We are a young company that builds work-class underwater vehicles for cable repair and seabed maintenance. Our customers need a strong arm on the vehicle's front to lift, hold and turn things far below diving depth. The first arms must be at work on customers' vehicles within a year. Until then they stand in our hall, where pilots train on them.

We need a seven-function hydraulic manipulator arm: six turning axes and a gripper, on a floor stand from which it can move to a vehicle. It must follow a small replica arm that the pilot moves, so the vehicle must know where each turning axis stands. It folds back on itself in transit. If oil or power fails, it must keep hold of its load. It will be knocked against steel, rinsed rarely and repaired on deck.

The vehicle supplies oil and power. It also has a compensator line, whose oil stays 0.3 bar above the sea's pressure.

| Need | Target or limit |
|---|---|
| Lift, arm stretched out level | 122 kg |
| Reach, from the base's turning axis to the fingertips | at least 1.7 m |
| Swing of the base | at least 240°, also with the vehicle listing 20° |
| Turning of the gripper | endless, at least 30 rpm and 150 N m |
| Jaws | open at least 90 mm; at least 3.5 kN a finger; hold 19 mm T-handles to ISO 13628-8 |
| Depth | 3,000 m |
| Mass in air, with stand | at most 115 kg |
| Supply | 207 bar, 19 L/min; 24 V, 45 W; RS-485 |
| Vehicle mount | four M10 on a 160 mm square |
| Hall floor | four M16 anchors on a 240 mm square |
| Volume | 20 a year |
| Build cost | at most €90,000 each |

The designer's answer:

**What 122 kg does at full stretch**

1. **Lengths.** From the base axis: 92 mm to the shoulder, 901 to the elbow, 445 to the pitch axis, 140 to yaw and 353 to the open fingertips. That makes 1,931 mm.

2. **Moments.** The load sits 1.81 m from the shoulder: 122 × 9.81 × 1.81 = 2,170 N m. The arm's own weight adds about 580 N m (estimate), so the shoulder needs 2,750 N m. The same sum gives about 1,250 N m at the elbow and 600 N m at pitch. With a 20° list the base must resist about 2,910 × sin 20° = 1,000 N m.

**Which joint gets which drive**

3. **Shoulder: a cylinder under the arm.** Bore 44 at 207 bar, less 5% for seals, gives 29.9 kN. On a lever of 100.6 mm at full level stretch that is 3,010 N m. A vane actuator with the elbow's bore would need a chamber about 117 mm wide instead of 56, so it loses on bulk. The cylinder's price is a lever that shrinks to 64 mm at the lowest position.

4. **Base, elbow, pitch and yaw: single-vane actuators.** A cylinder on a crank passes through dead centre and can't swing 240°. Two vanes would double the torque, but leave less than 180°. After seals and bush friction the vanes give 1,315 N m at base and elbow, 636 at pitch and 464 at yaw.

5. **Roll: a gerotor motor** of 80 cm³ a turn, since a vane can't turn endlessly. It is rated at 170 N m and 35 rpm.

**Carrying what 207 bar pushes**

6. **Caps.** At the 250 bar relief setting the largest chamber pushes its cap with 25 × π(60² − 30²) = 212 kN. Thirty M5 screws take 7.1 kN each, or 500 MPa. The caps are 17-4PH stainless, which bulges about 0.6 times as much as titanium.

7. **Base bearings.** The two bushes are 99 mm apart. Overturning puts 2,910/0.099 = 29 kN on each, and the oil's one-sided push adds up to 61 kN at the upper one. Over 60 × 20 mm that is 75 MPa, so these bushes are 20 long; the drums' are 12.

8. **Rod-eye pin.** The shoulder's lock valve is relieved at 330 bar, or 50 kN. If the eye bore on the middle of the 25 mm pin, the pin would see about 1,020 MPa. A tube through the eye carries the thrust to a bush beside each cheek, and leaves 385 MPa.

**Getting oil and wires past six moving joints**

9. **Valves near their work.** With all servo valves behind the elbow, ten work lines would cross it. Five valves sit in the forearm instead, and only supply and return cross. Two valves sit in the upper arm.

10. **Rotary glands from the elbow outward.** Outside hoses would snag and get crushed there. Oil crosses elbow, pitch and yaw through drilled spindles in the rotors, with wires through the middle. The base's two work lines cross the shoulder in hoses with swivels. The supply, return, compensator and cylinder hoses stay outside, as none of them passes the elbow.

11. **Oil-filled links.** At 3,000 m a dry upper arm's cover would bear 30 MPa on 720 × 90 mm, nearly 2 MN. We fill links, hoods and resolver rooms from the compensator line. A relief valve opens at 0.7 bar, so a 3 mm cover is enough: 0.75 × 0.07 × (90/3)² = 47 MPa, where titanium yields at about 830. The controller board lies in this oil.

12. **Holding on.** Each work line has a lock valve that shuts when supply pressure goes. A normally closed solenoid valve cuts the supply on a stop or loss of power. But the cylinder's outside hoses run between it and its lock valves, so a torn one would drop the arm. Each port of the cylinder therefore has a tight-seating hose-burst valve that shuts at 7 L/min. Full lowering speed, which the controller keeps to 50 mm/s, sends only 15.2 cm² × 5 cm/s = 4.6 L/min through it. Even the empty arm, stretched level, puts 580/0.1006 = 5.8 kN, or 38 bar, on the oil. Through the head's 2.5 mm oilway that drives about 0.5 × 4.9 mm² × 93 m/s = 14 L/min out of a torn hose. The piston is 26 mm long, so that it bottoms with the shoulder 20° down; at 20 mm it would let the arm down to 26°, where the held load comes too close to the lock valve's relief.

**A grip that doesn't squeeze the handle out**

13. **Parallel jaws.** Fingers on a common pivot form a wedge and push a round handle outward. Parallelogram links keep the faces parallel from 0 to 100 mm. A 46 mm piston inside the roll sleeve closes them with 32.7 kN through a T-bar and drag links. In the least favourable position a finger moves 1 mm for 0.262 mm of piston, so it grips with 32.7/2 × 0.262 = 4.3 kN before friction.

14. **Roll bearings.** The load's overhang puts 1,197 × 164/58.7 = 3.3 kN on the ball bearing, rated 6.1 kN. A bush carries the front.

**Light enough to lift, cheap enough to build**

15. **Structure in Ti-6Al-4V.** Stainless has 1.75 times the density and would use up the shoulder's 260 N m of margin. Aluminium would corrode wherever knocks break its anodising.

16. **Milled, without tooling.** Twenty a year doesn't repay casting patterns or dies, and they would delay the first arms. The upper arm is an open trough from solid, with a flat lid.

17. **Where the cost aim decides.** Vanes, abutments and liner lie wholly in oil, so they are 42CrMo4 steel. The four vane actuators share journal size, shaft seals and resolvers. The stand is painted mild steel.

**Making**

- Milled titanium: upper arm, forearm, drum housings, plates, bridges, hoods, fingers.
- Milled 17-4PH stainless, then hardened: T-bar, inner links, drag links.
- Turned, then milled or drilled: post, rotors, caps, roll parts.
- Turned, hardened and ground: gripper and cylinder pins, eye tube.
- Laser-cut: arm cover, edge strip, yoke lid, gaskets, thrust rings; the rod guard is also bent.
- Stand: laser-cut plates welded to a sawn tube.
- Milled 7075 aluminium, anodised: manifolds, inside the oil.
- Bought: servo, lock, relief and hose-burst valves, gerotor cartridge, resolvers, bushes, seals, fittings, camera, lamp.

**Assembly and service**

1. Press bushes and seals into the caps; fit vanes and abutments; close the drums.
2. Bolt the base unit to its plate, and the plate to the stand.
3. Fit the cheeks, the equipped upper arm, its pin and the cylinder.
4. Equip the forearm with drums, manifold and board; bolt the straps to its elbow joint and to the upper arm.
5. Fit the yoke and pitch plates, then the hand with its gripper, then the yaw plates.
6. Set the spindles, draw the wires, tighten the tubes, close the hoods.
7. Fill with the vents open, bleed, zero the resolvers, test under load.

On deck, screwed covers and hoods give access to the valves and most of the lines.

**Check against the brief**

| Target | Verdict |
|---|---|
| 122 kg, stretched level | To be tested: by calculation the shoulder gives 3,010 N m for 2,750, the elbow 1,315 for 1,250, pitch 636 for 600, so losses in valves and lines must stay within 5% |
| Reach 1.7 m | Met: 1.93 m |
| Swing 240°, 20° list | Met: 270°; 1,315 N m for 1,000 |
| Roll endless, 30 rpm, 150 N m | Met: 35 rpm, 170 N m |
| Jaws 90 mm | Met: 100 mm |
| 3.5 kN a finger | To be tested: 4.3 kN before friction |
| 19 mm T-handle | Met: each finger has a 19 mm seat |
| Depth 3,000 m | To be tested at 302 bar: board, camera, lamp and connector, whose depth ratings are still to be confirmed |
| Mass 115 kg | About 100 kg estimated; to be weighed |
| Oil supply | Met for single movements; all seven at full speed would need about 21 L/min, so they slow down |
| 24 V, 45 W, RS-485 | Met: solenoid 14 W, lamp 6 W, camera 1.5 W and electronics 2.4 W make 24 W before converter losses |
| Mounts | Met: 11 mm holes on 160, 18 mm holes on 240 |
| Holds load without supply | To be tested: the hose-burst valves at small and full load, as they shut at 7 L/min and a torn hose lets out about 14 (choice 12); and the lock valves at the lowest position, against 330 bar. At 26° down they would see about 320 bar, which is too close, so the shoulder stops at 20°, where the lever is 64 mm instead of 52 and the load's overhang 1.72 m instead of 1.68, for 320 × 52/64 × 1.72/1.68 = 266 bar. The jaws' locked oil passes the seals of two glands and the roll sleeve; if their grip fades, they need a lock valve at the jaw piston. The base's outside tubes have no burst valves and need a guard, as a torn one would let a listing arm swing. The roll motor leaks inside, so an off-centre load may slowly turn. Question to the buyer: is that acceptable, or is a roll brake worth its length and weight? |
| Position of each turning axis | Met: six resolvers |
| Follows the replica arm | Not shown: valves and resolvers allow it, but the replica and the control program have still to be designed |
| Rarely rinsed | To be tested in seawater: 17-4PH can pit in crevices, and would then need a coating |
| Folds back for transit | Met: the forearm comes to within 14° of parallel to the upper arm |
| First arms within a year | To be shown: no tooling to wait for, but the roll motor and the hose-burst valves are built to order |
| 20 a year | Served by choice 16 |
| €90,000 | Not costed; served by choices 16 and 17, but parts and milling must be priced before release |

Trade-offs, and points still open:

- Below level the arm lifts less: about 110 kg at 10° down and (29,900 × 0.064 − 580)/(9.81 × 1.72) = 79 kg at its lowest.
- A slight tear in a cylinder hose, or any tear with the arm near upright, can let out less than 7 L/min. The hose-burst valve then stays open and the arm sinks, at up to 7/4.6 = 1.5 times its full lowering speed. To cure this, a lock valve must sit on the cylinder itself.
- A hard knock can shut a hose-burst valve too, and so cut the cylinder off from its relief valve. At full level stretch 7 L/min is 0.077 m/s at the piston, or 0.077/0.1006 × 1.84 = 1.4 m/s at the fingertips. A faster knock from above can load the rod-eye pin beyond the 50 kN of choice 8, so the cylinder's head needs its own relief valve, which isn't in the model yet.
- Elbow and pitch have only about 5% in hand. If losses take more, their chambers must grow longer.
- The T-bar's bushes see 200 MPa at full grip, so they are wear parts. Such bushes usually take 250 at rest but 140 in motion; if tests show a short life, they must be wider.
- The jaw has no position sensor.
- The folded arm must open its elbow before the shoulder comes right down.

design.py (build123d, millimetres) builds the pieces and their assembly, and ends with product, the parts list, where each made piece names the folder of its shop programs. Its other words: bodies: what moves as one, the first standing still; joins: how the copies of a body hold; joints: a tree, each at 0 in the pose drawn; loops: pins that close a linkage; cables: drawn only; order: each copy with the way it comes from, and how far; show: about six seconds of the product at work; stands: false if it is held, hung or bolted down; mounted: what a wall, door or bench holds; yearly: how many are made in a year; spec: the ratings, loads, sizes and flows of such a product; drives: what moves each axis; tools: tool points with their payload; tolerances: datums, sizes and fits that matter, by piece. Part 1 of 5:

FILE: design.py
"""Seven-function hydraulic subsea manipulator on its display pedestal."""

import math
from collections import defaultdict, namedtuple
from contextlib import contextmanager

from build123d import *


# ---------------------------------------------------------------- sizes
# In a link's own frame x runs along the link and z along its joint axis, away from the near side.

# Skeleton
DECK = 620  # top of the base plate
SHOULDER_AHEAD, SHOULDER_UP = 92, 168
ELBOW_AT = (897, -89)  # in the upper arm
FOREARM_LENGTH, YOKE_LENGTH = 445, 140
STRAP_ANGLE = 144  # from the upper arm's line, looking back from the elbow

BASE_TURN, ARM_RISE, ELBOW_FOLD, PITCH_BEND, YAW_BEND, ROLL_TURN = 10, 63, 58, 9, 9, 62
AZIMUTH_SWING, ARM_LIMITS, ELBOW_LIMITS, PITCH_SWING, YAW_SWING = 135, (-20, 94), (50, 320), 90, 99

# Fits and screws
RUN, SLIP, PRESS, PIN_PRESS, BOND, LEAD_IN, DOWEL_POSITION = 0.06, 0.02, 0.07, 0.025, 0.04, 0.5, 0.02
GASKET_SHEET, GASKET_T = 0.6, 0.5  # as cut, and as squeezed
Metric = namedtuple("Metric", "pitch clear head key counterbore")
METRIC = {3: Metric(0.5, 3.4, 5.5, 2.5, 6.5), 4: Metric(0.7, 4.5, 7, 3, 8), 5: Metric(0.8, 5.5, 8.5, 4, 9), 6: Metric(1, 6.6, 10, 5, 11),
          8: Metric(1.25, 9, 13, 6, 14), 10: Metric(1.5, 11, 16, 8, 18), 12: Metric(1.75, 13.5, 18, 10, 20), 16: Metric(2, 17.5, 24, 14, 26)}

# Pedestal and base plate
FOOT, FOOT_T, ANCHORS = 300, 15, 120
POST_D, POST_WALL, TOP, TOP_T = 108, 4, 204, 15
BASE, BASE_T, BASE_BOLTS, BASE_PILOT = 190, 18, 80, 40

# Thrust rings between a cap and its side plate: radii and play. The elbow's lie far out, where the caps bulge less than that play under pressure.
Thrust = namedtuple("Thrust", "inner outer play")
ELBOW_THRUST, WRIST_THRUST, NECK_THRUST, THRUST_T = Thrust(46, 51, 0.2), Thrust(37.8, 41, 0.1), Thrust(37.8, 46, 0.05), 1.5

# Vane actuators: outside radius, bore radius, half width, screw circle, screws, their size, dowels (d, x, y), ports, rows of vane screws, travel each way, thrust ring
Drum = namedtuple("Drum", "radius bore half circle screws m dowel port rows swing thrust")
ELBOW = Drum(70, 60, 43, 65, 30, 5, (8, 51, 8.4), 19, 4, AZIMUTH_SWING, ELBOW_THRUST)  # the azimuth has the same chamber
PITCH = Drum(61, 50, 39, 55, 22, 5, (6, 43, 7.2), 17, 3, PITCH_SWING, WRIST_THRUST)
YAW = Drum(51, 42, 51, 46.5, 24, 4, (5, 36.5, 6.4), 13, 3, YAW_SWING, WRIST_THRUST)
CAP_T, CAP_SPIGOT, CAP_CORD = 10, 5, 1.8
RIM_CORD, RIM_LENGTH, RIM_DEPTH = 1.7, 2, 1.4  # section of the square ring at the edge of a cap's spigot, and of its rebate
CAP_SCREW, ELBOW_SCREW, ELBOW_STRETCH = 16, 25, 12  # lengths; the elbow's screws have a free length in the housing, to stretch as its caps bulge
JOURNAL, ROTOR_BORE, ROTOR_DRAIN, PLATE_WAY = 60, 20, 1, 39.4
BUSH_D, BUSH_LENGTH, AZIMUTH_BUSH, WASHER_D, END_GAP = 65, 12, 20, 72, 1
CORNER_SEAL, CAP_LAND, FACE_SEAL, SEA_CORD, SHAFT_CORD = 2.2, 1, 68, 1.5, 2.5
VANE_WIDTH, VANE_ROOT, VANE_SEAT, VANE_SCREWS, VANE_CORNER = 28, 22, 34, 8.5, 4.5
OVERTRAVEL, STOP_LUG, END_PLAY, TIP_PLAY = 0.5, 11, 0.05, 0.15  # a vane's end play is what its thrust rings leave
LOOP, LOOP_T, LOOP_GROOVE, LOOP_DEPTH = 3, 3.2, 4.5, 2.5  # section of the seal round each vane and abutment, and of its groove
DOWEL_IN_CAP, DOWEL_LENGTH, HOLLOW_DOWEL, OILWAY = 6, 14, (6.3, 8, 6), 2.5
ROTOR_SCREWS, ROTOR_CIRCLE, VANE_CLOCK = 12, 24.5, 5
ELBOW_FOOT, PITCH_FOOT, FOOT_FLANGE, FOOT_DOWELS = 72, 62, 11, 36
Ears = namedtuple("Ears", "half m screws")  # of a drum's foot: half its width, and the size and place of its four screws
ELBOW_EARS, PITCH_EARS = Ears(64, 8, (57, 23)), Ears(61, 6, (55.5, 23))
RESOLVER_D, RESOLVER_BORE, RESOLVER_LENGTH = 37, 20, 15
STATOR_LEAD, LEAD_ANGLE, LEAD_ROOM, LEAD_WAY = 15.5, 0, 2.5, 3  # where the lead leaves the stator's end, the gap behind it, and its drilling
SPINDLE_D, SPINDLE_HEAD, SPINDLE_RECESS, SPINDLE_FACE, CABLE_BUSH = 30, 32, 25, -2.5, 4

# Rotary glands: oil runs down a drilling of the spindle, round a groove in the rotor's bore and out through a drilling of the rotor.
# Drillings: their radius, size and angles, in the order of the grooves. Gland: size of its tubes, thread of the rotor's ports, width of a groove, bore for the wires
Drillings = namedtuple("Drillings", "circle d angles")
Gland = namedtuple("Gland", "tube m groove bore spindle rotor")
ELBOW_GLAND = Gland(5, 8, 5, 6, Drillings(6.8, 4, [90, -90]), Drillings(15.3, 4, [90, -90]))
# A crescent leaves 2 of wall to the next drilling; the two at 56 degrees take the grooves that lie clear of the rows of vane screws.
WRIST_GLAND = Gland(3, 6, 2.4, 7, Drillings(7, 2.5, [90, -90, 150, -150, 30, -30]), Drillings(15, 3, [106, 56, 155, -155, -106, -56]))
GLAND_FROM, GLAND_LANDS, GLAND_GROOVE, UNDERCUT_D, UNDERCUT_OFF, UNDERCUT_NECK = 22.5, 5, 1.4, 17, 5.8, 8
PORT_PITCH, PORT_THREAD, PORT_PILOT, PORT_NOTCH, TUBE_SOCKET = 1, 6.5, 3, 11, 5  # a tube is held by a ferrule in the rotor, and silver-brazed into the spindle

# Azimuth: heights over the base plate
POST_FLANGE, POST_FLANGE_D, POST_TOP, POST_SCREWS, POST_CIRCLE = 12, 96, 141, 12, 41
POST_FILLET, POST_DRAIN, NECK_BUSH = 2.5, 39, 2  # the neck's bush stands back from the fillet
TURRET_HUB, TURRET_HUB_D, TURRET_PILOT = 6, 116, 2.2  # stiffens the top cap, and centres the sensor cover
CHAMBER_MIDDLE, TURRET_BOTTOM = 83, 26
TURRET_R, TURRET_FRONT = 72, 76  # together no wider than the vise opens
COLUMN_AT, COLUMN_D, BLEED_CAP, BONDED_SEAL = (-13.5, -79), 24, 24, 1.5
BLEED_WAY, BLEED_STEPS, COLUMN_BORE = 15.6, [(4, 22), (2.8, 29), (1, 33.5)], 7  # sizes and depths of the cross drilling
SENSOR_COVER_D, SENSOR_COVER_TOP, SENSOR_CIRCLE = 84, 148, 47

# Shoulder cheeks, about the shoulder pin
CHEEK_IN, CHEEK_T, BOSS_T, BOSS_R, CHEEK_BACK, CHEEK_BOTTOM = 56.1, 16, 26, 48, -46.5, -140
LOW_PIN, LOW_BOSS_R, CHEEK_RIM, CHEEK_RIB, RIB_ANGLES, CAP_RIB = (54, -96), 20, 5.5, 9, (119, 171), 5
CHEEK_POCKETS, CHEEK_STEP, CHEEK_BEVEL, SCREW_BOSS_R = (6.5, 11), -9, 3, 11.5  # the pockets are shallower over the tenon, behind the step
TENON_AT, TENON_WIDE, TENON_HIGH, CHEEK_SINK = -27, 22, 6, 5  # the turret's tenon carries the arm's moment
CHEEK_SCREWS = [(-23, y) for y in (-52, -84, -116)]
CHEEK_DOWEL = (TENON_AT, -131)  # sets the cheek's height
SHOULDER_CAP_D, SHOULDER_CAP_T, SHOULDER_CAP_CIRCLE = 88, 14, 38
SHOULDER_PIN_D, SHOULDER_PIN_HALF, SHOULDER_PIN_BORE, PIN_FLOOR, SHOULDER_BUSH_D = 40, 73.5, 26, -52, 44
SHOULDER_RESOLVER, PIN_FLAT, PIN_WAY, PIN_SCREWS, PIN_SEALS = 74, 18.5, 14, [(0, 18), (0, -18)], (48, 71.6)
OUTLET_HIGH, OUTLET_HOSES, OUTLET_FLAT, STUB_BORE = 5, 8.8, 42, 12  # where the azimuth's lines leave the far cap

# Upper arm and straps
ARM_HALF, ARM_TOP, ARM_UNDER, ARM_KNEE, ROOT_R = 54, 48, -66, 368, 41
ARM_ROOM = (42, 300, 712, 762)  # where the floor steps
RELIEF_LENGTH, RELIEF_HALF, RELIEF_DEPTH = 302, 20, 6  # takes the cylinder at both ends of the shoulder's travel
ARM_FLOORS, ARM_ROOM_HALF = (-29, -48, 5), 45
ARM_POCKET_DEPTH = 2
ARM_POCKETS = [[(272, 41), (272, -42), (296, -44), (341, 41)], [(353, 41), (308, -45), (365, -48), (412, 41)], [(503, 4), (503, -54), (571, -54), (612, 17)],
               [(626, 19), (584, -54), (652, -54), (700, 28)], [(714, 31), (665, -54), (704, -54), (770, 37)]]
COVER_ENDS, COVER_T, COVER_ROW = (30, 774), 3, 49
SUPPLY_PORTS, SUPPLY_TURN = [(252, -7), (250, 28)], 191
CYLINDER_PORTS = [(678, -9), (678, 9)]  # along and across the underside
COMPENSATOR_PORT, COMPENSATOR_TURN, CASE_RELIEF, ARM_VENT = (236, -5), 165, (450, 20), (690, 37)  # in the far wall
STRIP_AT, STRIP_WIDE, STRIP_HALF, STRIP_PITCH = 740, 12, 43, 17
CONNECTOR_AT, JUNCTION_AT, ISOLATOR_AT, ARM_MANIFOLD_AT = (236, -22), (330, -28), (400, 21), 560
PLATE_T, STRAP_R, STRAP_END, TONGUE_END, STRAP_POCKET = 10, 51, 163, 135, (40, 138, (4, 30), 4)
STRAP_SCREWS, STRAP_DOWELS, LINE_ENTRY = [(150, t) for t in (-36, 0, 36)], [(150, -18), (150, 54)], 182
HIGH_PIN, LUG_R, LUG_HALF, LUG_IN, LUG_T, LUG_SCREWS = (434, -103), 26, 64, 27.5, 14, (-55, 0, 55)

# Shoulder cylinder, from its upper pin
PIN_D, PIN_BORE, PIN_HEAD, PIN_BUSH_D = 25, 14, 30, 28
BARREL_D, BARREL_BORE, BARREL_FROM, BARREL_TO, GLAND_FLANGE = 54, 49, 26, 277, 6
BARREL_THREAD, LINER_BORE, LINER_D, LINER_SEAT = 50, 44, 48, 14.5
BARREL_MOUTH, THREAD_FROM, THREAD_TO, HEAD_SPIGOT = 1.5, 4.5, 11.5, 22.5  # from the barrel's end; the piston bottoms on the head's spigot
HEAD_HALF, HEAD_PORTS, ROD_D, ROD_THREAD, ROD_END = 27, (-19.5, 7), 22, 16, 19
PISTON_LENGTH, PISTON_BACK = 26, 277  # from the lower pin; the piston's length sets the shoulder's lower stop
PISTON_SEAL, HEAD_SEAL = (11.5, 3.3, 1.3), (18.5, 2.4, 1)  # place, room for the O-ring, and thickness of the back-up ring on each side of it
HEAD_DISH = (24, 4.4)  # its cone is square to the slanting oilway
EYE_R, EYE_HALF, EYE_SHANK, TUBE_D = 21, 15, 46, 34
GUARD_AT, GUARD_T, GUARD_HALF, GUARD_LIP, GUARD_END, GUARD_HOLES, GUARD_PITCH = 32, 1.5, 19, 10.5, 12, 11, 20
RING_FROM, RING_LENGTH, RING_R, GUARD_SCREWS, RING_SCREWS = 222, 16, 30, 10, 11.5

# Forearm, from the elbow
FORE_DEEP, FORE_HALF, FORE_WINDOW = 50, 32, (90, 365, 41)
FORE_POCKETS, FORE_ROW = [(110, 222), (240, 350)], 45
SIDE_FLANGE, SIDE_COLLAR, SIDE_TOP, SIDE_RAISE, SIDE_ROOM = 3.5, 9.5, 17.5, 35, 11.5
FORE_MANIFOLD_AT, MANIFOLD_SIDE, FITTING_ROOM = 236, 13, 12
FORE_VENTS = [(108, 22), (330, 22)]
VALVE, VALVE_SCREWS, VALVE_PORTS, VALVE_PITCH = (29, 34, 36), (11.9, 13.1), 6.1, 30  # face to ISO 10372 size 01
# Manifolds: y is the height, and z runs from the valves' middle to the far side. Each work line has a lock valve over a relief valve.
MANIFOLD_HIGH, MANIFOLD_NEAR, MANIFOLD_FAR, MANIFOLD_SCREWS = 38, -26, 17, (12, -18)
GALLERIES, GALLERY_D, WORK_AT, LINK_AT, LINK_D = [(19.5, 8), (14.5, -8)], 7, 8, -17.5, 3  # supply and return
INSERT_D, LOCK_HIGH, LOCK_LENGTH, RELIEF_HIGH, RELIEF_VALVE_LENGTH = 8, 24.5, 24, 9.5, 31
BOARD, BOARD_AT, BOARD_T, BOARD_SCREWS, BOARD_LEDGE = (190, 56), 240, 2, (90, 22), 7.5

# Bridges and hoods, from their joint's axis
HOOD_HIGH, HOOD_WALL, HOOD_FLANGE, HOOD_EDGE, EAR_R, SPINDLE_SEAT = 18, 2.5, 4, 3, 5, 4
Hood = namedtuple("Hood", "length half nose ears head high", defaults=[0, HOOD_HIGH])
ELBOW_HOOD = Hood(120, 14, 20, [(4, 19.5), (80, 18.5), (113.5, 18.5)], high=19)
PITCH_HOOD = Hood(88, 15, 22, [(4, 20), (78, 20)])
YAW_HOOD = Hood(150, 18, 22, [(4, 22.5), (60, 22.5), (93, 22.5), (140, 22.5)])
STRAP_HOOD = Hood(196, 14, 18, [(48, 19), (-22, 30), (110, 19), (172, 19)], 33)  # its round head encloses the rotor's screws
WRIST_HOOD = Hood(77, 14, 18, [(54, 19), (14, 35), (-29, 22.5)], 33)
REAR_HOOD = WRIST_HOOD._replace(high=12)  # its tubes lie in one layer, over low screw heads
ELBOW_BRIDGE_FOOT, ELBOW_SLOT, PITCH_BRIDGE_T, PITCH_SLOT = 102, 110.5, 8, 73
PITCH_BRIDGE_SCREWS = [(82, 45), (68, 30)]
YAW_BRIDGE_FOOT, YAW_BRIDGE_SCREWS = 52, [(100, 10), (128.5, 10)]

# Yoke, from the pitch axis
YOKE_FROM, YOKE_TO, YOKE_WAY, YOKE_FLOOR, YOKE_BEND, LID_T = 63, 79, 21, 65.5, 20, 1.5
PITCH_PLATE_R, YAW_PLATE_R, PITCH_PLATE_SCREWS, YAW_PLATE_SCREWS = 47, 40, (21, 33), (19.5, 31)
REAR_PLATE_NOSE = 2.5  # the rear yaw plate reaches further, under its hood's ears
YOKE_LAND, YOKE_BAR, LID_SCREWS = 5, 2.5, [(13.8, 32), (44, 13.5)]  # a bar across each mouth of the channel

# Roll unit and gripper: z from the yaw axis along the tool
SADDLE, SADDLE_FROM, SADDLE_HALF, SADDLE_CORNER, SADDLE_POCKET = 66, 56, 48.5, 12, (17, 25, 47.2)  # the pocket's start, half width and floor
YAW_PORT, YAW_CROSS = 59, -22
ROLL_R, FLUTED_R, WAIST_R, ROLL_FLAT = 50, 47, 47, 44
FLUTED_TO, WAIST, LOBES_FROM, ROLL_TO, NOSE_TO, NECK_TO, HEXAGON_TO, HEXAGON = 91, (106, 121), 137, 149, 163, 171.5, 195, 48
FLUTE_D, FLUTE_FLOOR, TIE_CIRCLE, TIE_SEAT, LOBE_R, LOBE_ROOT = 44, 40, 42, 158, 7.5, 40
MOTOR_D, MOTOR_TO, MOTOR_SQUARE, MOTOR_CIRCLE, MOTOR_PORTS, MOTOR_FLAT, MOTOR_SINK = 72, 96, 18, 28, (80, 7), 33, 8
MOTOR_PILOT, NOSE_PILOT, BEARING_PRESS = 2.5, 2.5, 0.012
BEARING_D, BEARING_BORE, BEARING_FROM, SLEEVE_FROM, COLLAR = 65, 50, 97, 104, (150, 153)
JAW_BORE, JAW_ROD, JAW_PORTS, JAW_INLETS, ROTARY_SEALS = 46, 16, (119.5, 138), (119.5, 142), (114.5, 130.5, 146)  # ports in the housing, inlets in the sleeve
PLUG_TO, PLUG_PINS, PLUG_D, PLUG_STEP, PLUG_SEAL = 117.5, 108.5, 48, (111.8, 113.5), 115  # the mouth is wider than the bore, so no seal touches the pins' holes
JAW_PISTON, JAW_SEAL, JAW_FLOOR, ROD_SEALS = (118, 132), 123.5, 148.5, (154.5, 177)
NOSE_BUSH, NOSE_BUSH_LENGTH, NOSE_SEAL = 154, 10, 166.8
NOSE_WAY, NOSE_WAY_D, NOSE_NOTCH = (34.3, 143.2), 1.5, 0.5  # where the two drillings to the nose meet, their size, and the notch under the thrust washer
BLOCK_HALF, BLOCK_THICK, BLOCK_SHOULDER, BLOCK_TO, BLOCK_SCREWS, BLOCK_PILOT = 56, 25, 214, 246, (14, 9), 21
BLOCK_TOP_HALF, SLOPE_TO, SCALLOPS, SCALLOP_R, SCALLOP_BACK, SCALLOP_TO = 16, 217, (-23, 0, 23), 5.5, 14, 211
FLANK_GROOVE, FLANK_DEPTH, FLANK_ENDS = 16, 3, (9, 29)  # its ends are measured down the flank
BLOCK_DOWELS = [(21.5, 0), (-21.5, 0)]
INNER_PIVOT, OUTER_PIVOT, LINK_LENGTH, JAW_OPENING = (17, 231), (46, 229), 62, 100
CLEVIS, LINK_T, LINK_R, LINK_PIN, PIN_GRIP, PIN_SPOT = 16, 7, 9.5, 10, 44, 18
PIVOT_PIN, KNUCKLE_PIN, STUB_PIN = (14, 49, 8), (12, 45, 6), (10, 17, 2.5)  # diameter, length, and the length of the land that is pressed
# The links' long eyes: the centre of each end, from the pin, and its radius
PIVOT_EYE, KNUCKLE_EYE, FORK_EYE = ((-3, 12.5), (3, 12.5)), ((-7, 11.1), (3, 10.1)), ((-2, 8.8), (2, 9))
LINING, LINK_BUSH, STUB_BUSH, DRAG_BUSH, CLEVIS_FLOOR, BAR_ROOM = 2, 6.5, 10, 15, 218.5, 31  # a bush's seat is LINING wider than its pin
BAR_PIN, BAR_HALF, BAR_UNDER, BAR_OVER, BAR_ARCH, BAR_TONGUE = 34, 8.8, 22.5, 20, 1.8, 11.5
BAR_ARM = [(30.5, -6, 6), (BAR_PIN, 1.8, 10), (29, BAR_OVER - 8, 8)]  # centre and radius of the rounds under, beside and over an eye
BAR_THREAD, BAR_STUD, ROD_KEY, DRAG_LENGTH, DRAG_FORK, OUTER_HOLLOW = 12, 15, 5, 46.5, 30, 46
FINGER_FACE, FINGER_LENGTH, FINGER_HALF, TIP_HALF, FINGER_FORK = 10.5, 78, 23, 11, 13.5
HANDLE_D, HANDLE_SEAT, NOTCH_AT = 19, 4.8, 48  # T-handle to ISO 13628-8: its stem beds in the seat as its crossbar beds in the notch
CANISTERS, CANISTER_D, CANISTER_NECK, CANISTER_LENGTH = {"Camera": (110, -8), "Lamp": (87, -31)}, 22, 17, 60  # out from the tool's axis, and across
BRACKET, BRACKET_R, BRACKET_SEATS = (89, 97), 8, (26, 19)  # its screws' seats, near and far, over the hood's flange
HOOD_LEADS = [(68, 7.5), (75, 7.5)]  # where the camera's and the lamp's leads leave the yaw hood

# The hoses and the cable as they hang, from the upper arm to the floor
SUPPLY_HOSE = [(-168, -74, 899), (-131, -88, 868), (-85, -110, 835), (-49, -125, 789), (-21, -135, 724), (1, -140, 645), (33, -140, 475), (75, -150, 200), (130, -210, 50), (300, -300, 9)]
RETURN_HOSE = [(-130, -72, 902), (-92, -80, 872), (-45, -95, 834), (-3, -108, 780), (27, -116, 714), (45, -122, 634), (70, -122, 462), (110, -130, 200), (170, -190, 55), (320, -275, 11)]
UMBILICAL = [(-88, -22, 932), (-21, -26, 864), (11, -40, 821), (38, -66, 773), (62, -98, 690), (68, -108, 610), (88, -106, 440), (125, -110, 200), (195, -170, 50), (335, -255, 5)]
COMPENSATOR_HOSE = [(-105, 64, 903), (-45, 30, 866), (5, -18, 825), *[(x + 4, y + 10, z) for x, y, z in UMBILICAL[3:]]]

# ---------------------------------------------------------------- worked out from the sizes
X, Y, Z = Vector(1, 0, 0), Vector(0, 1, 0), Vector(0, 0, 1)
OVER = Rot(180, 0, 0)
TURRET_TOP = CHAMBER_MIDDLE + ELBOW.half
CAP_FACE = TURRET_TOP + TURRET_HUB
BUSH_FLOOR = CORNER_SEAL + CAP_LAND - CAP_SPIGOT
BLEED_DRILLING = Vector(COLUMN_AT[0], COLUMN_AT[1] - COLUMN_D / 2, ELBOW.half - BLEED_WAY)
STRAP_IN = ELBOW.half + END_GAP
FORE_FROM, FORE_TO = ELBOW_FOOT, FOREARM_LENGTH - PITCH_FOOT
SIDE_IN = FORE_HALF + GASKET_T
YOKE_MIDDLE = (YOKE_FROM + YOKE_TO) / 2
YOKE_HALF_Y, YOKE_HALF_Z = YAW.half + END_GAP, PITCH.half + END_GAP
# Slope of the upper arm's underside, from the knee to where it touches the round root
ROOT_TO_KNEE = Vector(ARM_KNEE, ARM_UNDER - ARM_TOP + ROOT_R)
UNDER_SLOPE = math.degrees(math.atan(-ROOT_TO_KNEE.Y / ROOT_TO_KNEE.X) - math.asin(ROOT_R / ROOT_TO_KNEE.length))
TUBE_HALF = CHEEK_IN - 0.2
SLOT_DEPTH = STRAP_IN + PLATE_T + END_GAP + SPINDLE_SEAT - SIDE_IN
LINER_LENGTH = BARREL_TO - BARREL_FROM - 2 * LINER_SEAT
LINER_PORT = LINER_LENGTH - 5
NOSE_FROM = ROLL_TO - NOSE_PILOT
TURRET_NECK = CHAMBER_MIDDLE - ELBOW.half - POST_FLANGE - END_GAP
HIGH_GRIP, LOW_GRIP = 2 * (LUG_IN + LUG_T), 2 * (CHEEK_IN + CHEEK_T)
YAW_BRIDGE_AT = YAW.half + PLATE_T + 2 * END_GAP
BRACKET_OUT, BRACKET_T = YAW_BRIDGE_AT + SPINDLE_SEAT + HOOD_FLANGE, BRACKET[1] - BRACKET[0]


def polar(radius, angle):
    return radius * math.cos(math.radians(angle)), radius * math.sin(math.radians(angle))


def ring(radius, count, start=0):
    return [polar(radius, start + 360 * k / count) for k in range(count)]


def both(spots):
    """The spots and their images across the x axis."""
    return [(x, side * y) for x, y in spots for side in (1, -1)]


def four(x, y):
    return both([(x, y), (-x, y)])


def at_x(x, spots):
    return [Vector(x, a, b) for a, b in spots]


def at_y(y, spots):
    return [Vector(a, y, b) for a, b in spots]


def at_z(z, spots):
    return [Vector(a, b, z) for a, b in spots]


def on_strap(s, t):
    """A place on the elbow strap, in the upper arm's frame."""
    spot = Vector(s, t).rotate(Axis.Z, STRAP_ANGLE)
    return ELBOW_AT[0] + spot.X, ELBOW_AT[1] + spot.Y


def strap_edge(s, height):
    """The place on the strap, s from the elbow, that is level with that height of the upper arm."""
    along, across = polar(1, STRAP_ANGLE)
    return s, (height - ELBOW_AT[1] - s * across) / along


def chamber(drum):
    """Half the length of a vane chamber."""
    return drum.half - CAP_T - CAP_SPIGOT


def cap_screws(drum):
    return ring(drum.circle, drum.screws, 180 / drum.screws)


def vane_screws(drum):
    reach = chamber(drum) - 8.5
    return [(side * VANE_SCREWS, -reach + 2 * reach * k / (drum.rows - 1)) for k in range(drum.rows) for side in (1, -1)]


def gland_spots(drillings, radius):
    return [polar(radius, angle) for angle in drillings.angles]


def gland_ports(drillings):
    return gland_spots(drillings, drillings.circle)


def ferrule_seat(gland):
    """Depth of a rotor's port to its cone, and the cone's two diameters."""
    return PORT_THREAD + 2 * PORT_PITCH, gland.m - PORT_PITCH, gland.tube + 0.3


def gland_seals(gland):
    """How deep the seals lie in the rotor, from its resolver's end."""
    return [GLAND_FROM + (gland.groove + GLAND_LANDS) * k for k in range(len(gland.rotor.angles) + 1)]


def gland_grooves(gland):
    return [depth + (gland.groove + GLAND_LANDS) / 2 for depth in gland_seals(gland)[:-1]]


def stations(count):
    return [VALVE_PITCH * (k - (count - 1) / 2) for k in range(count)]


def manifold_half(count):
    return VALVE_PITCH * count / 2 + 9


def manifold_screws(count):
    return [(stations(count)[end], z) for end in (0, -1) for z in MANIFOLD_SCREWS]


def work_lines(count):
    return [x + side * WORK_AT for x in stations(count) for side in (-1, 1)]


def linkage(opening):
    """The finger's inner pivot and the height of the T-bar's pins at that jaw opening."""
    x = opening / 2 + FINGER_FACE
    z = INNER_PIVOT[1] + math.sqrt(LINK_LENGTH**2 - (x - INNER_PIVOT[0]) ** 2)
    return (x, z), z - math.sqrt(DRAG_LENGTH**2 - (x - BAR_PIN) ** 2)


KNUCKLE, BAR_AT = linkage(JAW_OPENING)
JAW_STROKE = linkage(0)[1] - BAR_AT
BAR_TOP = BAR_AT - BAR_UNDER
FINGER_HEEL = (OUTER_PIVOT[0] - INNER_PIVOT[0], OUTER_PIVOT[1] - INNER_PIVOT[1])
ROTOR_SPOTS, STRAP_SPOTS = ring(ROTOR_CIRCLE, ROTOR_SCREWS, 15), ring(ROTOR_CIRCLE, ROTOR_SCREWS, 15 + VANE_CLOCK)
ROTOR_DOWELS, STRAP_SLEEVES = ([place for k, place in enumerate(spots) if min(k, ROTOR_SCREWS - 1 - k) % 2] for spots in (ROTOR_SPOTS, STRAP_SPOTS))  # alike from either end
POST_SPOTS, POST_DOWELS, SENSOR_SPOTS = ring(POST_CIRCLE, POST_SCREWS, 15), ring(POST_CIRCLE, 4), ring(SENSOR_CIRCLE, 4, 45)
TURRET_SPOTS = [(-y, x) for x, y in cap_screws(ELBOW)]
SHOULDER_CAP_SPOTS = ring(SHOULDER_CAP_CIRCLE, 8, 22.5)
COVER_SPOTS = both([(48 + 60 * k, COVER_ROW) for k in range(13)] + [(COVER_ENDS[0] + 6, 18), (COVER_ENDS[1] - 6, 18)])
SIDE_SPOTS = both([(FORE_FROM + 11 + 38 * k, FORE_ROW) for k in range(8)])
COLLAR_SPOTS = both([(FOREARM_LENGTH - x, y) for x, y in PITCH_BRIDGE_SCREWS])
TIE_SPOTS, MOTOR_SPOTS, MOTOR_DOWELS = ring(TIE_CIRCLE, 6, 30), ring(MOTOR_CIRCLE, 4, 45), both([(0, MOTOR_CIRCLE)])
LID_SPOTS, LEAD_SPOT = [place for screw in LID_SCREWS for place in four(*screw)], polar(STATOR_LEAD, LEAD_ANGLE)
STRIP_SPOTS, LUG_SPOTS = [(0, STRIP_PITCH * k) for k in range(-2, 3)], [(x, ARM_UNDER - HIGH_PIN[1] + 4) for x in LUG_SCREWS]
OUTLET_SPOTS = both([(0, OUTLET_HOSES)])
GLAND_HOLES, PISTON_HOLES = ring(20, 2), ring(15, 2)
ISOLATOR_SPOTS, JUNCTION_SPOTS = [(-14, -7.5), (14, 7.5)], [(-21, 0), (21, 0)]
GUARD_EYE_SPOTS = both([(-EYE_SHANK + 7, GUARD_SCREWS), (-GUARD_END - 7, GUARD_SCREWS)])

BASE_FRAME = Pos(0, 0, DECK) * Rot(0, 0, BASE_TURN)
TURRET = Pos(0, 0, DECK)
SHOULDER = Location(Plane((-SHOULDER_AHEAD, 0, DECK + SHOULDER_UP), x_dir=-X, z_dir=Y))
ARM = SHOULDER * Rot(0, 0, ARM_RISE)
STRAP = ARM * Pos(*ELBOW_AT) * Rot(0, 0, STRAP_ANGLE)
FORE = STRAP * Rot(0, 0, ELBOW_FOLD)
PITCH_DRUM = FORE * Pos(FOREARM_LENGTH, 0) * Rot(0, 0, 180)
YOKE = FORE * Pos(FOREARM_LENGTH, 0) * Rot(0, 0, PITCH_BEND)
YAW_AXLE = YOKE * Pos(YOKE_LENGTH, 0) * Rot(90, 0, 0) * Rot(0, 0, 180)
HAND = YAW_AXLE * Rot(0, 0, 180 + YAW_BEND)
ROLL = HAND * Rot(0, 90, 0)
GRIP = ROLL * Rot(0, 0, ROLL_TURN)
HIGH_EYE, LOW_EYE = (ARM * Pos(*HIGH_PIN)).position, (SHOULDER * Pos(*LOW_PIN)).position
CYLINDER_LENGTH = (LOW_EYE - HIGH_EYE).length
CYLINDER = Location(Plane(HIGH_EYE, x_dir=LOW_EYE - HIGH_EYE, z_dir=Y))
CYLINDER_LIMITS = [((SHOULDER * Rot(0, 0, angle) * Pos(*HIGH_PIN)).position - LOW_EYE).length for angle in ARM_LIMITS]
ROD_EYE = CYLINDER * Pos(CYLINDER_LENGTH, 0)
GUARD_LENGTH = round(CYLINDER_LENGTH) - GUARD_END - RING_FROM
GUARD_RING_X = -GUARD_END - GUARD_LENGTH + RING_LENGTH / 2  # from the lower pin


# ---------------------------------------------------------------- sketches and features
def outline(corners, plane=Plane.XY):
    """A polygon from corners (x, y) or (x, y, radius)."""
    with BuildSketch(plane) as sketch:
        with BuildLine():
            Polyline([corner[:2] for corner in corners], close=True)
        make_face()
        for x, y, radius in (corner for corner in corners if len(corner) > 2):
            fillet(sketch.vertices().sort_by_distance((x, y, 0))[0], radius)
    return sketch.sketch


def rounded(corners, radius):
    return [(x, y, radius) for x, y in corners]


def even(half):
    """A whole outline from its half above the x axis."""
    return [(x, -y, *r) for x, y, *r in half if y] + half[::-1]


def oblong(x0, x1, half, radius):
    return rounded(even([(x0, half), (x1, half)]), radius)


def belt(wheels, plane=Plane.XY):
    """The outline of a belt laid anticlockwise round wheels (x, y, radius); a radius of 0 is a corner."""
    runs = []
    for (ax, ay, ar), (bx, by, br) in zip(wheels, wheels[1:] + wheels[:1]):
        angle = math.degrees(math.atan2(by - ay, bx - ax) - math.acos((ar - br) / math.hypot(bx - ax, by - ay)))
        out = Vector(polar(1, angle))
        runs.append((Vector(ax, ay) + out * ar, Vector(bx, by) + out * br))
    with BuildSketch(plane) as sketch:
        with BuildLine():
            for (start, end), (onward, _) in zip(runs, runs[1:] + runs[:1]):
                Line(start, end)
                if (onward - end).length > 1e-6:
                    TangentArc(end, onward, tangent=end - start)
        make_face()
    return sketch.sketch


def blend(sketch, radius, where):
    """Rounds those corners of a sketch under way for which where(x, y) holds."""
    fillet([v for v in sketch.vertices() if where(v.X, v.Y)], radius)


def slab(sketch, start, end, way=Z, mode=Mode.ADD):
    """Extrudes a sketch through the origin from start to end along way."""
    extrude(sketch.moved(Location(way * start)), end - start, dir=way, mode=mode)


def pocket(sketch, start, end, way=Z):
    slab(sketch, start, end, way, Mode.SUBTRACT)


def turned(section, mode=Mode.ADD, axis=Axis.Z):
    """Revolves a half section of (radius, height) about the z or the x axis."""
    revolve(outline(section, Plane.XZ if axis == Axis.Z else Plane.YX), axis, mode=mode)


def groove(radius, floor, middle, width):
    """The corners of a square groove in a half section, with rising height."""
    return [(radius, middle - width / 2), (floor, middle - width / 2), (floor, middle + width / 2), (radius, middle + width / 2)]


def face_groove(face, inner, outer, depth):
    """The corners of a groove in the top face of a half section, from the outside in."""
    return [(outer, face), (outer, face - depth), (inner, face - depth), (inner, face)]


def sunk(points, way, steps):
    """Cuts a stepped hole of (diameter, depth) corners at each point of a face that looks along way."""
    with BuildPart(mode=Mode.PRIVATE) as tool:
        turned([(0, -steps[0][1]), *[(d / 2, -depth) for d, depth in steps], (0, -steps[-1][1])])
    add([tool.part.moved(Location(Plane(point, z_dir=way))) for point in points], mode=Mode.SUBTRACT)


def drilled(points, way, d, depth):
    sunk(points, way, [(d, 0), (d, depth)])


def pointed(points, way, d, depth):
    """A drilling that ends in the drill's point."""
    sunk(points, way, [(d, 0), (d, depth), (0.1 * d, depth + 0.27 * d)])


def stepped(mouth, way, d, depth):
    """A drilling as mouth, outward direction, size and depth; a deep one is a little wider for its first half."""
    wide = depth / 2 + 2
    return [(mouth, way, d, depth)] if depth <= 12 * d else [(mouth, way, d + 0.3, wide), (mouth - way * wide, way, d, depth - wide)]


def seated(points, way, d, depth, through=False):
    """A reamed or bored seat with its lead-in."""
    far = [(d, depth - LEAD_IN), (d + 2 * LEAD_IN, depth)] if through else [(d, depth)]
    sunk(points, way, [(d + 2 * LEAD_IN, 0), (d, LEAD_IN), *far])


def tapped(points, way, m, depth, pitch=None):
    """A blind thread; its core hole goes two pitches further."""
    pitch = pitch or METRIC[m].pitch
    core = round(m - pitch + 0.01, 1)
    sunk(points, way, [(m, 0), (m, depth), (core, depth), (core, depth + 2 * pitch)])


def cleared(points, way, m, depth, sink=0):
    """A clearance hole, counterbored by sink."""
    size = METRIC[m]
    sunk(points, way, ([(size.counterbore, 0), (size.counterbore, sink)] if sink else []) + [(size.clear, sink), (size.clear, depth)])


def ported(points, way, depth, m=5, pitch=None):
    """The thread of a fitting, and the oilway behind it."""
    tapped(points, way, m, 6.5 if m == 5 else 8, pitch)
    drilled(points, way, OILWAY, depth)


def dowel_seats(points, way):
    """Seats round M6 screws for the hollow dowels that carry a joint's shear."""
    drilled(points, way, HOLLOW_DOWEL[1], HOLLOW_DOWEL[2] / 2 + 0.1)


def rim(part, z):
    """The outer edges of the largest face at that height."""
    return max((f for f in part.faces().filter_by(Plane.XY) if abs(f.center().Z - z) < 1e-3), key=lambda f: f.area).outer_wire().edges()


# ---------------------------------------------------------------- pedestal and base
def make_pedestal_foot():
    with BuildPart() as foot:
        slab(outline(oblong(-FOOT / 2, FOOT / 2, FOOT / 2, 20)), 0, FOOT_T)
        drilled(at_z(FOOT_T, four(ANCHORS, ANCHORS)), Z, 18, FOOT_T)
        drilled(at_z(FOOT_T, [(0, 0)]), Z, 30, FOOT_T)  # vent and drain
    return foot.part


def make_pedestal_post():
    with BuildPart() as post:
        with BuildSketch():
            Circle(POST_D / 2)
            Circle(POST_D / 2 - POST_WALL, mode=Mode.SUBTRACT)
        extrude(amount=DECK - BASE_T - TOP_T - FOOT_T)
    return post.part


def make_pedestal_top():
    with BuildPart() as top:
        slab(outline(oblong(-TOP / 2, TOP / 2, TOP / 2, 8)), 0, TOP_T)
        cleared(at_z(TOP_T, four(BASE_BOLTS, BASE_BOLTS)), Z, 10, TOP_T)
    return top.part


def make_base_plate():
    with BuildPart() as plate:
        Box(BASE, BASE, BASE_T, align=(Align.CENTER, Align.CENTER, Align.MAX))
        chamfer(plate.edges().filter_by(Axis.Z), 6)
        chamfer(rim(plate, 0), 1)
        cleared(at_z(0, four(BASE_BOLTS, BASE_BOLTS)), Z, 10, BASE_T)
        cleared(at_z(-BASE_T, POST_SPOTS), -Z, 8, BASE_T, sink=9)
        seated(at_z(0, [(0, 0)]), Z, BASE_PILOT, 5)
        seated(at_z(0, POST_DOWELS), Z, 8, DOWEL_LENGTH / 2 + 0.5)
    return plate.part


# ---------------------------------------------------------------- vane actuators
def cap_body(drum, outside, floor=BUSH_FLOOR):
    """Half section of an end cap with those outer corners; z = 0 is the face that meets the housing, and the bush stands on floor.
    Its corner seal and its rim seal lie flush with the chamber's face, so that no oil passes round the corners of vane and abutment."""
    spigot, land, top, seat, corner = drum.bore - RUN / 2, JOURNAL / 2 + 0.15, outside[-1][1], BUSH_D / 2, CORNER_SEAL - CAP_SPIGOT
    rebate, shoulder = drum.bore - RIM_DEPTH, RIM_LENGTH - CAP_SPIGOT
    return [(seat, -CAP_SPIGOT), (rebate, -CAP_SPIGOT), (rebate, shoulder), (spigot, shoulder), (spigot, 0), (drum.radius, 0),
            (drum.radius, CAP_T - 0.5), (drum.radius - 0.5, CAP_T), *outside, (seat + 0.3, top), (seat, top - 0.3), (seat, floor), (land, floor), (land, corner), (seat, corner)]


def cap_hub(d, high):
    return [(d / 2, CAP_T), (d / 2, CAP_T + high - 0.8), (d / 2 - 0.8, CAP_T + high)]


def cap_face(top, thrust):
    """Grooves for the thrust ring and the sea seal, which lies outboard of the bush and keeps it in oil."""
    return [*face_groove(top, thrust.inner - 0.2, thrust.outer + 0.2, THRUST_T - END_GAP + thrust.play),
            *face_groove(top, FACE_SEAL / 2 - 0.4, FACE_SEAL / 2 + SHAFT_CORD + 0.3, 0.8 * SHAFT_CORD - END_GAP)]


def cap_section(drum):
    return cap_body(drum, cap_face(CAP_T, drum.thrust))


def neck_section():
    top = CAP_T + TURRET_NECK
    return cap_body(ELBOW, cap_hub(POST_FLANGE_D, TURRET_NECK) + cap_face(top, NECK_THRUST), top - NECK_BUSH - AZIMUTH_BUSH)


def turret_cap_section():
    top, pilot = CAP_T + TURRET_HUB, SENSOR_COVER_D / 2 - 3.06
    return cap_body(ELBOW, [*cap_hub(TURRET_HUB_D, TURRET_HUB), (pilot, top), (pilot, top + TURRET_PILOT - 0.3), (pilot - 0.3, top + TURRET_PILOT)])


def drum_cap(drum, section, cover=False):
    with BuildPart() as cap:
        turned(section)
        cleared(at_z(CAP_T, cap_screws(drum)), Z, drum.m, CAP_T, sink=drum.m)
        drilled(at_z(-CAP_SPIGOT, both([drum.dowel[1:]])), -Z, drum.dowel[0], DOWEL_IN_CAP + 0.5)
        if cover:
            tapped(at_z(CAP_T + TURRET_HUB, SENSOR_SPOTS), Z, 4, 7.5)
    return cap.part


def make_elbow_cap():
    return drum_cap(ELBOW, cap_section(ELBOW))


def make_pitch_cap():
    return drum_cap(PITCH, cap_section(PITCH))


def make_yaw_cap():
    return drum_cap(YAW, cap_section(YAW))


def make_turret_neck():
    return drum_cap(ELBOW, neck_section())


def make_turret_cap():
    return drum_cap(ELBOW, turret_cap_section(), cover=True)


def thrust_ring(thrust):
    with BuildPart() as washer:
        turned([(thrust.inner, 0), (thrust.outer, 0), (thrust.outer, THRUST_T), (thrust.inner, THRUST_T)])
    return washer.part


def make_elbow_thrust_ring():
    return thrust_ring(ELBOW_THRUST)


def make_wrist_thrust_ring():
    return thrust_ring(WRIST_THRUST)


def make_neck_thrust_ring():
    return thrust_ring(NECK_THRUST)


def vane_outline(drum, play=0, end_play=0):
    return outline(oblong(-VANE_WIDTH / 2 + play, VANE_WIDTH / 2 - play, chamber(drum) - end_play, VANE_CORNER), Plane.YZ)


def vane_seat(drum, middle=0):
    """The recess and threads that take a rotor's vane."""
    pocket(vane_outline(drum).moved(Pos(0, 0, middle)), VANE_ROOT, JOURNAL, X)
    tapped(at_x(VANE_ROOT, [(y, z + middle) for y, z in vane_screws(drum)]), X, 5, 9)


def resolver_seat(end):
    """The rotor's bore at the end that holds the resolver's stator, as corners from the inside out."""
    way, bore, seat = math.copysign(1, end), ROTOR_BORE / 2, RESOLVER_D / 2
    floor = end - way * (RESOLVER_LENGTH + 1)
    room = floor - way * LEAD_ROOM
    return [(bore, room - way * LEAD_IN), (bore + LEAD_IN, room), (seat - 1, room), (seat - 1, floor), (seat, floor), (seat, end - way * LEAD_IN), (seat + LEAD_IN, end)]


def rotor_section(drum, gland):
    end, r, bore = drum.half + END_GAP, (JOURNAL - RUN) / 2, ROTOR_BORE / 2
    grooves = sorted([(depth, 2.4) for depth in gland_seals(gland)] + [(depth, gland.groove) for depth in gland_grooves(gland)])
    inside = [corner for depth, width in grooves for corner in groove(bore, bore + GLAND_GROOVE, depth - end, width)]
    return [*resolver_seat(-end), (r - 0.6, -end), (r, 1.2 - end), (r, end - 1.2), (r - 0.6, end), (bore + LEAD_IN, end), (bore, end - LEAD_IN), *inside[::-1]]


def undercuts(drum, gland):
    """Middles of the crescents that open each groove of the bore into its own drilling."""
    return [Vector(*place, depth - drum.half - END_GAP) for place, depth in zip(gland_spots(gland.rotor, UNDERCUT_OFF), gland_grooves(gland))]


def rotor_drillings(drum, gland):
    """Mouth, outward direction, size and depth of the oilways, and of the way for the resolver's lead."""
    end, port_depth = drum.half + END_GAP, ferrule_seat(gland)[0] + PORT_PILOT
    oilways = [(Vector(*port, end - port_depth), Z, gland.rotor.d, 2 * end - port_depth - depth + gland.groove / 2 + 0.3) for port, depth in zip(gland_ports(gland.rotor), gland_grooves(gland))]
    lead = (Vector(*LEAD_SPOT, end), Z, LEAD_WAY, 2 * end - RESOLVER_LENGTH - LEAD_ROOM)
    return [step for drilling in (*oilways, lead) for step in stepped(*drilling)]


def drum_rotor(drum, gland, section):
    """Bolted and dowelled between its side plates; its bore is the outer half of the rotary gland."""
    end, (seat, core, pilot) = drum.half + END_GAP, ferrule_seat(gland)
    with BuildPart() as rotor:
        turned(section)
        vane_seat(drum)
        for side in (1, -1):
            tapped(at_z(side * end, ROTOR_SPOTS), Z * side, 6, 11.5)
            dowel_seats(at_z(side * end, ROTOR_DOWELS), Z * side)
            pocket(outline(even([(-JOURNAL, OILWAY / 2), (0, OILWAY / 2)])), end - ROTOR_DRAIN, end, Z * side)  # lets the compensator's oil to the bush
        with Locations(*undercuts(drum, gland)):
            Cylinder(UNDERCUT_D / 2, gland.groove, mode=Mode.SUBTRACT)
        tapped(at_z(end, gland_ports(gland.rotor)), Z, gland.m, PORT_THREAD, PORT_PITCH)
        sunk(at_z(end - seat, gland_ports(gland.rotor)), Z, [(core, 0), (pilot, (core - pilot) / 2), (pilot, PORT_PILOT)])
        for mouth, way, d, depth in rotor_drillings(drum, gland):
            pointed([mouth], way, d, depth)
    return rotor.part


def make_elbow_rotor():
    return drum_rotor(ELBOW, ELBOW_GLAND, rotor_section(ELBOW, ELBOW_GLAND))


def make_pitch_rotor():
    return drum_rotor(PITCH, WRIST_GLAND, rotor_section(PITCH, WRIST_GLAND))


def make_yaw_rotor():
    return drum_rotor(YAW, WRIST_GLAND, rotor_section(YAW, WRIST_GLAND))


def post_section():
    r, flange, pilot, clip = (JOURNAL - RUN) / 2, POST_FLANGE_D / 2, (BASE_PILOT - RUN) / 2, CAP_FACE + TURRET_PILOT + END_GAP
    return [(ROTOR_BORE / 2, -4.5), (pilot - LEAD_IN, -4.5), (pilot, -4.5 + LEAD_IN), *groove(pilot, BASE_PILOT / 2 - 1.2, -2.2, 2), (pilot, 0), (flange, 0),
            (flange, POST_FLANGE - 0.8), (flange - 0.8, POST_FLANGE), (r, POST_FLANGE, POST_FILLET), *groove(r, 28.5, clip + 1.075, 2.15),  # groove for DIN 471 60 x 2
            (r, POST_TOP - 1), (r - 1, POST_TOP), *resolver_seat(POST_TOP)[::-1]]


def azimuth_post(section):
    """The azimuth's rotor, which stands still."""
    with BuildPart() as post:
        turned(section)
        drilled(at_x(JOURNAL / 2 + 1, [(0, POST_DRAIN)]), X, 4, JOURNAL / 2)  # lets the compensator's oil to the lower bush
        vane_seat(ELBOW, CHAMBER_MIDDLE)
        drilled(at_z(POST_FLANGE, POST_SPOTS), Z, 8, POST_FLANGE)  # M8 through
        seated(at_z(0, POST_DOWELS), -Z, 8, DOWEL_LENGTH / 2)
    return post.part


def make_azimuth_post():
    return azimuth_post(post_section())


def loop_outline(drum, root, proud):
    """A frame round a vane or abutment from that root to the bore; inside lies the floor of its groove."""
    with BuildSketch() as frame:
        add(outline(even([(root - proud, chamber(drum) + proud), (drum.bore + proud, chamber(drum) + proud)])))
        add(outline(even([(root + LOOP_DEPTH, chamber(drum) - LOOP_DEPTH), (drum.bore - LOOP_DEPTH, chamber(drum) - LOOP_DEPTH)])), mode=Mode.SUBTRACT)
    return frame.sketch


def loop_groove(drum, root):
    pocket(loop_outline(drum, root, 1).moved(Rot(90, 0, 0)), -LOOP_GROOVE / 2, LOOP_GROOVE / 2, Y)


def vane(drum):
    with BuildPart() as blade:
        slab(vane_outline(drum, RUN / 2, drum.thrust.play + END_PLAY), VANE_ROOT, drum.bore, X)
        Cylinder(drum.bore - TIP_PLAY, 2 * drum.half, mode=Mode.INTERSECT)
        loop_groove(drum, VANE_ROOT)
        cleared(at_x(drum.bore, vane_screws(drum)), X, 5, drum.bore - VANE_ROOT, sink=drum.bore - VANE_SEAT)
    return blade.part

def abutment(drum):
    """Its four lugs are the joint's end stops: the vane meets them face to face, and the oil comes in between them."""
    half, stop, window = chamber(drum) - RUN / 2, 180 - drum.swing - OVERTRAVEL, drum.port - 2.5
    apex, flank = (VANE_WIDTH / 2 / math.sin(math.radians(stop)), 0), Vector(2 * drum.bore, -VANE_WIDTH / 2).rotate(Axis.Z, stop)
    with BuildPart() as block:
        with BuildSketch() as section:
            Circle(drum.bore - RUN / 2)
            Circle(JOURNAL / 2 + TIP_PLAY, mode=Mode.SUBTRACT)
            add(outline(even([apex, (flank.X, flank.Y), (2 * drum.bore, flank.Y)])), mode=Mode.INTERSECT)
        slab(section.sketch, -half, half)
        for side in (1, -1):
            pocket(outline(even([(0, half - STOP_LUG), (drum.bore, half - STOP_LUG)]), Plane.XZ), window, drum.bore, Y * side)
        loop_groove(drum, JOURNAL / 2)
        for side in (1, -1):
            drilled(at_z(side * half, both([drum.dowel[1:]])), Z * side, drum.dowel[0], DOWEL_LENGTH - DOWEL_IN_CAP)
    return block.part


def seal_loop(drum, root):
    """Seals a vane or abutment on all four sides, squeezed by a sixth."""
    with BuildPart() as loop:
        slab(loop_outline(drum, root, LOOP - LOOP_DEPTH), 0, LOOP_T)
    return loop.part


def make_elbow_vane():
    return vane(ELBOW)


def make_pitch_vane():
    return vane(PITCH)


def make_yaw_vane():
    return vane(YAW)


def make_elbow_abutment():
    return abutment(ELBOW)


def make_pitch_abutment():
    return abutment(PITCH)


def make_yaw_abutment():
    return abutment(YAW)


def make_elbow_vane_seal():
    return seal_loop(ELBOW, VANE_ROOT)


def make_pitch_vane_seal():
    return seal_loop(PITCH, VANE_ROOT)


def make_yaw_vane_seal():
    return seal_loop(YAW, VANE_ROOT)


def make_elbow_abutment_seal():
    return seal_loop(ELBOW, JOURNAL / 2)


def make_pitch_abutment_seal():
    return seal_loop(PITCH, JOURNAL / 2)


def make_yaw_abutment_seal():
    return seal_loop(YAW, JOURNAL / 2)


def vane_chamber(drum, spots, screw=CAP_SCREW, stretch=0):
    """The bore of a housing and the threads for its two caps; they begin stretch under its faces."""
    half = drum.half - CAP_T
    seated(at_z(half, [(0, 0)]), Z, 2 * drum.bore, 2 * half, through=True)
    for side in (1, -1):
        tapped(at_z(side * half, spots), Z * side, drum.m, screw - 3.5)
        if stretch:
            cleared(at_z(side * half, spots), Z * side, drum.m, stretch)


def footed_housing(drum, foot, ears, screw=CAP_SCREW, stretch=0):
    """A drum that stands on the forearm."""
    half, flange = drum.half - CAP_T, foot - FOOT_FLANGE
    with BuildPart() as housing:
        with BuildSketch() as section:
            Circle(drum.radius)
            add(outline(even([(flange, ears.half), (foot, ears.half)])))
            blend(section, 5.5, lambda x, y: abs(x - flange) < 0.1 and abs(y) < ears.half - 1)
        slab(section.sketch, -half, half)
        vane_chamber(drum, cap_screws(drum), screw, stretch)
        drilled(at_x(foot, four(*ears.screws)), X, ears.m, FOOT_FLANGE)  # tapped through
        seated(at_x(foot, [(y, 0) for y in (FOOT_DOWELS, -FOOT_DOWELS)]), X, 6, DOWEL_LENGTH / 2 + 0.5)
        ported(at_x(foot, [(y, 0) for y in (drum.port, -drum.port)]), X, foot - drum.bore + 6)
    return housing.part


def make_elbow_housing():
    return footed_housing(ELBOW, ELBOW_FOOT, ELBOW_EARS, ELBOW_SCREW, ELBOW_STRETCH)


def make_pitch_housing():
    return footed_housing(PITCH, PITCH_FOOT, PITCH_EARS)


def fluted_outline():
    """A flute lies between each two tie bolts, but for the front, where the yaw bridge sits."""
    with BuildSketch() as section:
        Circle(FLUTED_R)
        with Locations(*ring(FLUTE_FLOOR + FLUTE_D / 2, 6)[1:]):
            Circle(FLUTE_D / 2, mode=Mode.SUBTRACT)
    return section.sketch


def saddle_facets():
    """Planes that take the saddle's four corners off, and run out on the drum."""
    corner = Vector(SADDLE_FROM, SADDLE_HALF - SADDLE_CORNER)
    x, y = polar(1, math.degrees(math.atan2(corner.Y, corner.X) + math.acos(YAW.radius / corner.length)))
    return [Plane((corner.X, a * corner.Y, b * (YAW.half - CAP_T)), z_dir=(x, a * y, b * y)) for a, b in four(1, 1)]


def make_yaw_housing():
    """The yaw drum with the saddle that carries the roll unit."""
    half, ports, (start, wide, floor) = YAW.half - CAP_T, (YAW.port, -YAW.port), SADDLE_POCKET
    with BuildPart() as housing:
        slab(belt([(0, 0, YAW.radius), (SADDLE_FROM, -SADDLE_HALF, 0), (SADDLE_FROM, SADDLE_HALF, 0)]), -half, half)
        slab(fluted_outline().moved(Rot(0, 90, 0)), SADDLE_FROM, SADDLE, X)
        Box(3 * SADDLE, 3 * SADDLE, 2 * half, mode=Mode.INTERSECT)
        for facet in saddle_facets():
            split(bisect_by=facet.offset(0.01), keep=Keep.BOTTOM)
        for side in (1, -1):
            pocket(outline(oblong(start, SADDLE + 6, wide, 3.5), Plane.XZ), floor, YAW.radius, Y * side)
        vane_chamber(YAW, cap_screws(YAW))
        tapped(at_x(SADDLE, [(y, -x) for x, y in TIE_SPOTS]), X, 6, 10)
        tapped(at_x(SADDLE, MOTOR_SPOTS), X, 5, 9.5)
        seated(at_x(SADDLE, [(y, -x) for x, y in MOTOR_DOWELS]), X, 6, DOWEL_LENGTH / 2)
        seated(at_x(SADDLE, [(0, 0)]), X, RESOLVER_D, MOTOR_PILOT + RESOLVER_LENGTH + 0.5)  # for the resolver and the motor's pilot
        drilled(at_z(-half, [(YAW_PORT, 0)]), -Z, 3, half - RESOLVER_D / 2 + 1)  # resolver lead
        ported(at_z(-half, [(YAW_PORT, y) for y in ports]), -Z, half + YAW_CROSS + 1)
        sunk(at_x(SADDLE, [(y, YAW_CROSS) for y in ports]), X, [(4, 0), (4, 5.5), (3.3, 5.5), (3.3, SADDLE - YAW.bore + 4)])  # plugged cross drillings
    return housing.part


def make_turret():
    """The azimuth's housing; z = 0 is the middle of its chamber."""
    low, high, seat = TURRET_BOTTOM - CHAMBER_MIDDLE, ELBOW.half, ELBOW.half - CAP_T
    back, pad, rear, top = 0.1 - SHOULDER_AHEAD - CHEEK_BACK, ELBOW.port + 8, TENON_WIDE - TURRET_FRONT, CHEEK_IN + TENON_HIGH
    tenon = [(back, CHEEK_IN - 0.2), (rear, CHEEK_IN - 0.2), (rear, top - LEAD_IN), (rear - LEAD_IN, top), (LEAD_IN - TURRET_FRONT, top), (-TURRET_FRONT, top - LEAD_IN)]
    on_turret = lambda spots: [(-SHOULDER_AHEAD - x, SHOULDER_UP + y - CHAMBER_MIDDLE) for x, y in spots]
    with BuildPart() as turret:
        with BuildSketch() as section:
            Circle(TURRET_R)
            add(outline([*[(x, -y) for x, y in tenon[::-1]], (back, -CHEEK_IN - CHEEK_T), (COLUMN_AT[0], -TURRET_R - 2), (0, 0), (pad + 12, TURRET_R - 20),
                         (pad, TURRET_R + 1), (back, TURRET_R + 1), *tenon]))
            with Locations(COLUMN_AT):
                Circle(COLUMN_D / 2)
            blend(section, 6.5, lambda x, y: abs(math.dist((x, y), COLUMN_AT) - COLUMN_D / 2) < 0.01 and y > COLUMN_AT[1] + 1 or x > pad + 1 and y > 40)
        slab(section.sketch, low, high)
        seated(at_z(high, [(0, 0)]), Z, 2 * ELBOW.radius + 1, high - seat)
        seated(at_z(low, [(0, 0)]), -Z, 2 * ELBOW.radius + 1, -low - seat)
        vane_chamber(ELBOW, TURRET_SPOTS)
        for side in (1, -1):
            tapped(at_y(side * top, on_turret(CHEEK_SCREWS)), Y * side, 8, 17.5)
            seated(at_y(side * top, on_turret([CHEEK_DOWEL])), Y * side, 8, DOWEL_LENGTH - 5)
        ported(at_y(TURRET_R + 1, [(x, 0) for x in (ELBOW.port, -ELBOW.port)]), Y, TURRET_R - ELBOW.bore + 7)
        tapped(at_z(high, [COLUMN_AT]), Z, 10, 12, 1)  # bleed gallery
        tapped(at_z(low, [COLUMN_AT]), -Z, 8, 10, 1)
        drilled(at_z(high, [COLUMN_AT]), Z, COLUMN_BORE, high - low)
        # It passes between two cap screws, and opens at the top of the chamber, under the rim seal; the vane's seal is three times as wide as its mouth.
        drilled([BLEED_DRILLING], -Y, *BLEED_STEPS[0])
        for d, depth in BLEED_STEPS[1:]:
            pointed([BLEED_DRILLING], -Y, d, depth)
    return turret.part


def bleed_cap_section():
    r = COLUMN_D / 2
    return [(0, -10), (4.3, -10), (5, -9.3), (5, -0.5), (4.2, -0.5), (4.2, BONDED_SEAL), (r, BONDED_SEAL), (r, BLEED_CAP - 6), (r - 2, BLEED_CAP - 4), (7, BLEED_CAP - 4), (7, BLEED_CAP + 2), (0, BLEED_CAP + 2)]


def make_bleed_cap():
    with BuildPart() as cap:
        turned(bleed_cap_section())
        for side in (1, -1):  # spanner flats
            pocket(outline(even([(side * 5.5, 9), (side * 9, 9)])), BLEED_CAP - 4, BLEED_CAP + 2)
    return cap.part


def sensor_cover_section():
    r, top, inside, stub = SENSOR_COVER_D / 2, SENSOR_COVER_TOP - CAP_FACE, POST_TOP + END_GAP - CAP_FACE, (RESOLVER_BORE - BOND) / 2
    tip = inside - 2 - RESOLVER_LENGTH
    return [(0, tip), (stub - LEAD_IN, tip), (stub, tip + LEAD_IN), (stub, inside - 2), (13.5, inside - 2), (13.5, inside), (r - 3, inside), (r - 3, GASKET_T),
            (SENSOR_CIRCLE + 5, GASKET_T), (SENSOR_CIRCLE + 5, 4), (r, 4), (r, top - 2), (r - 2, top), (0, top)]
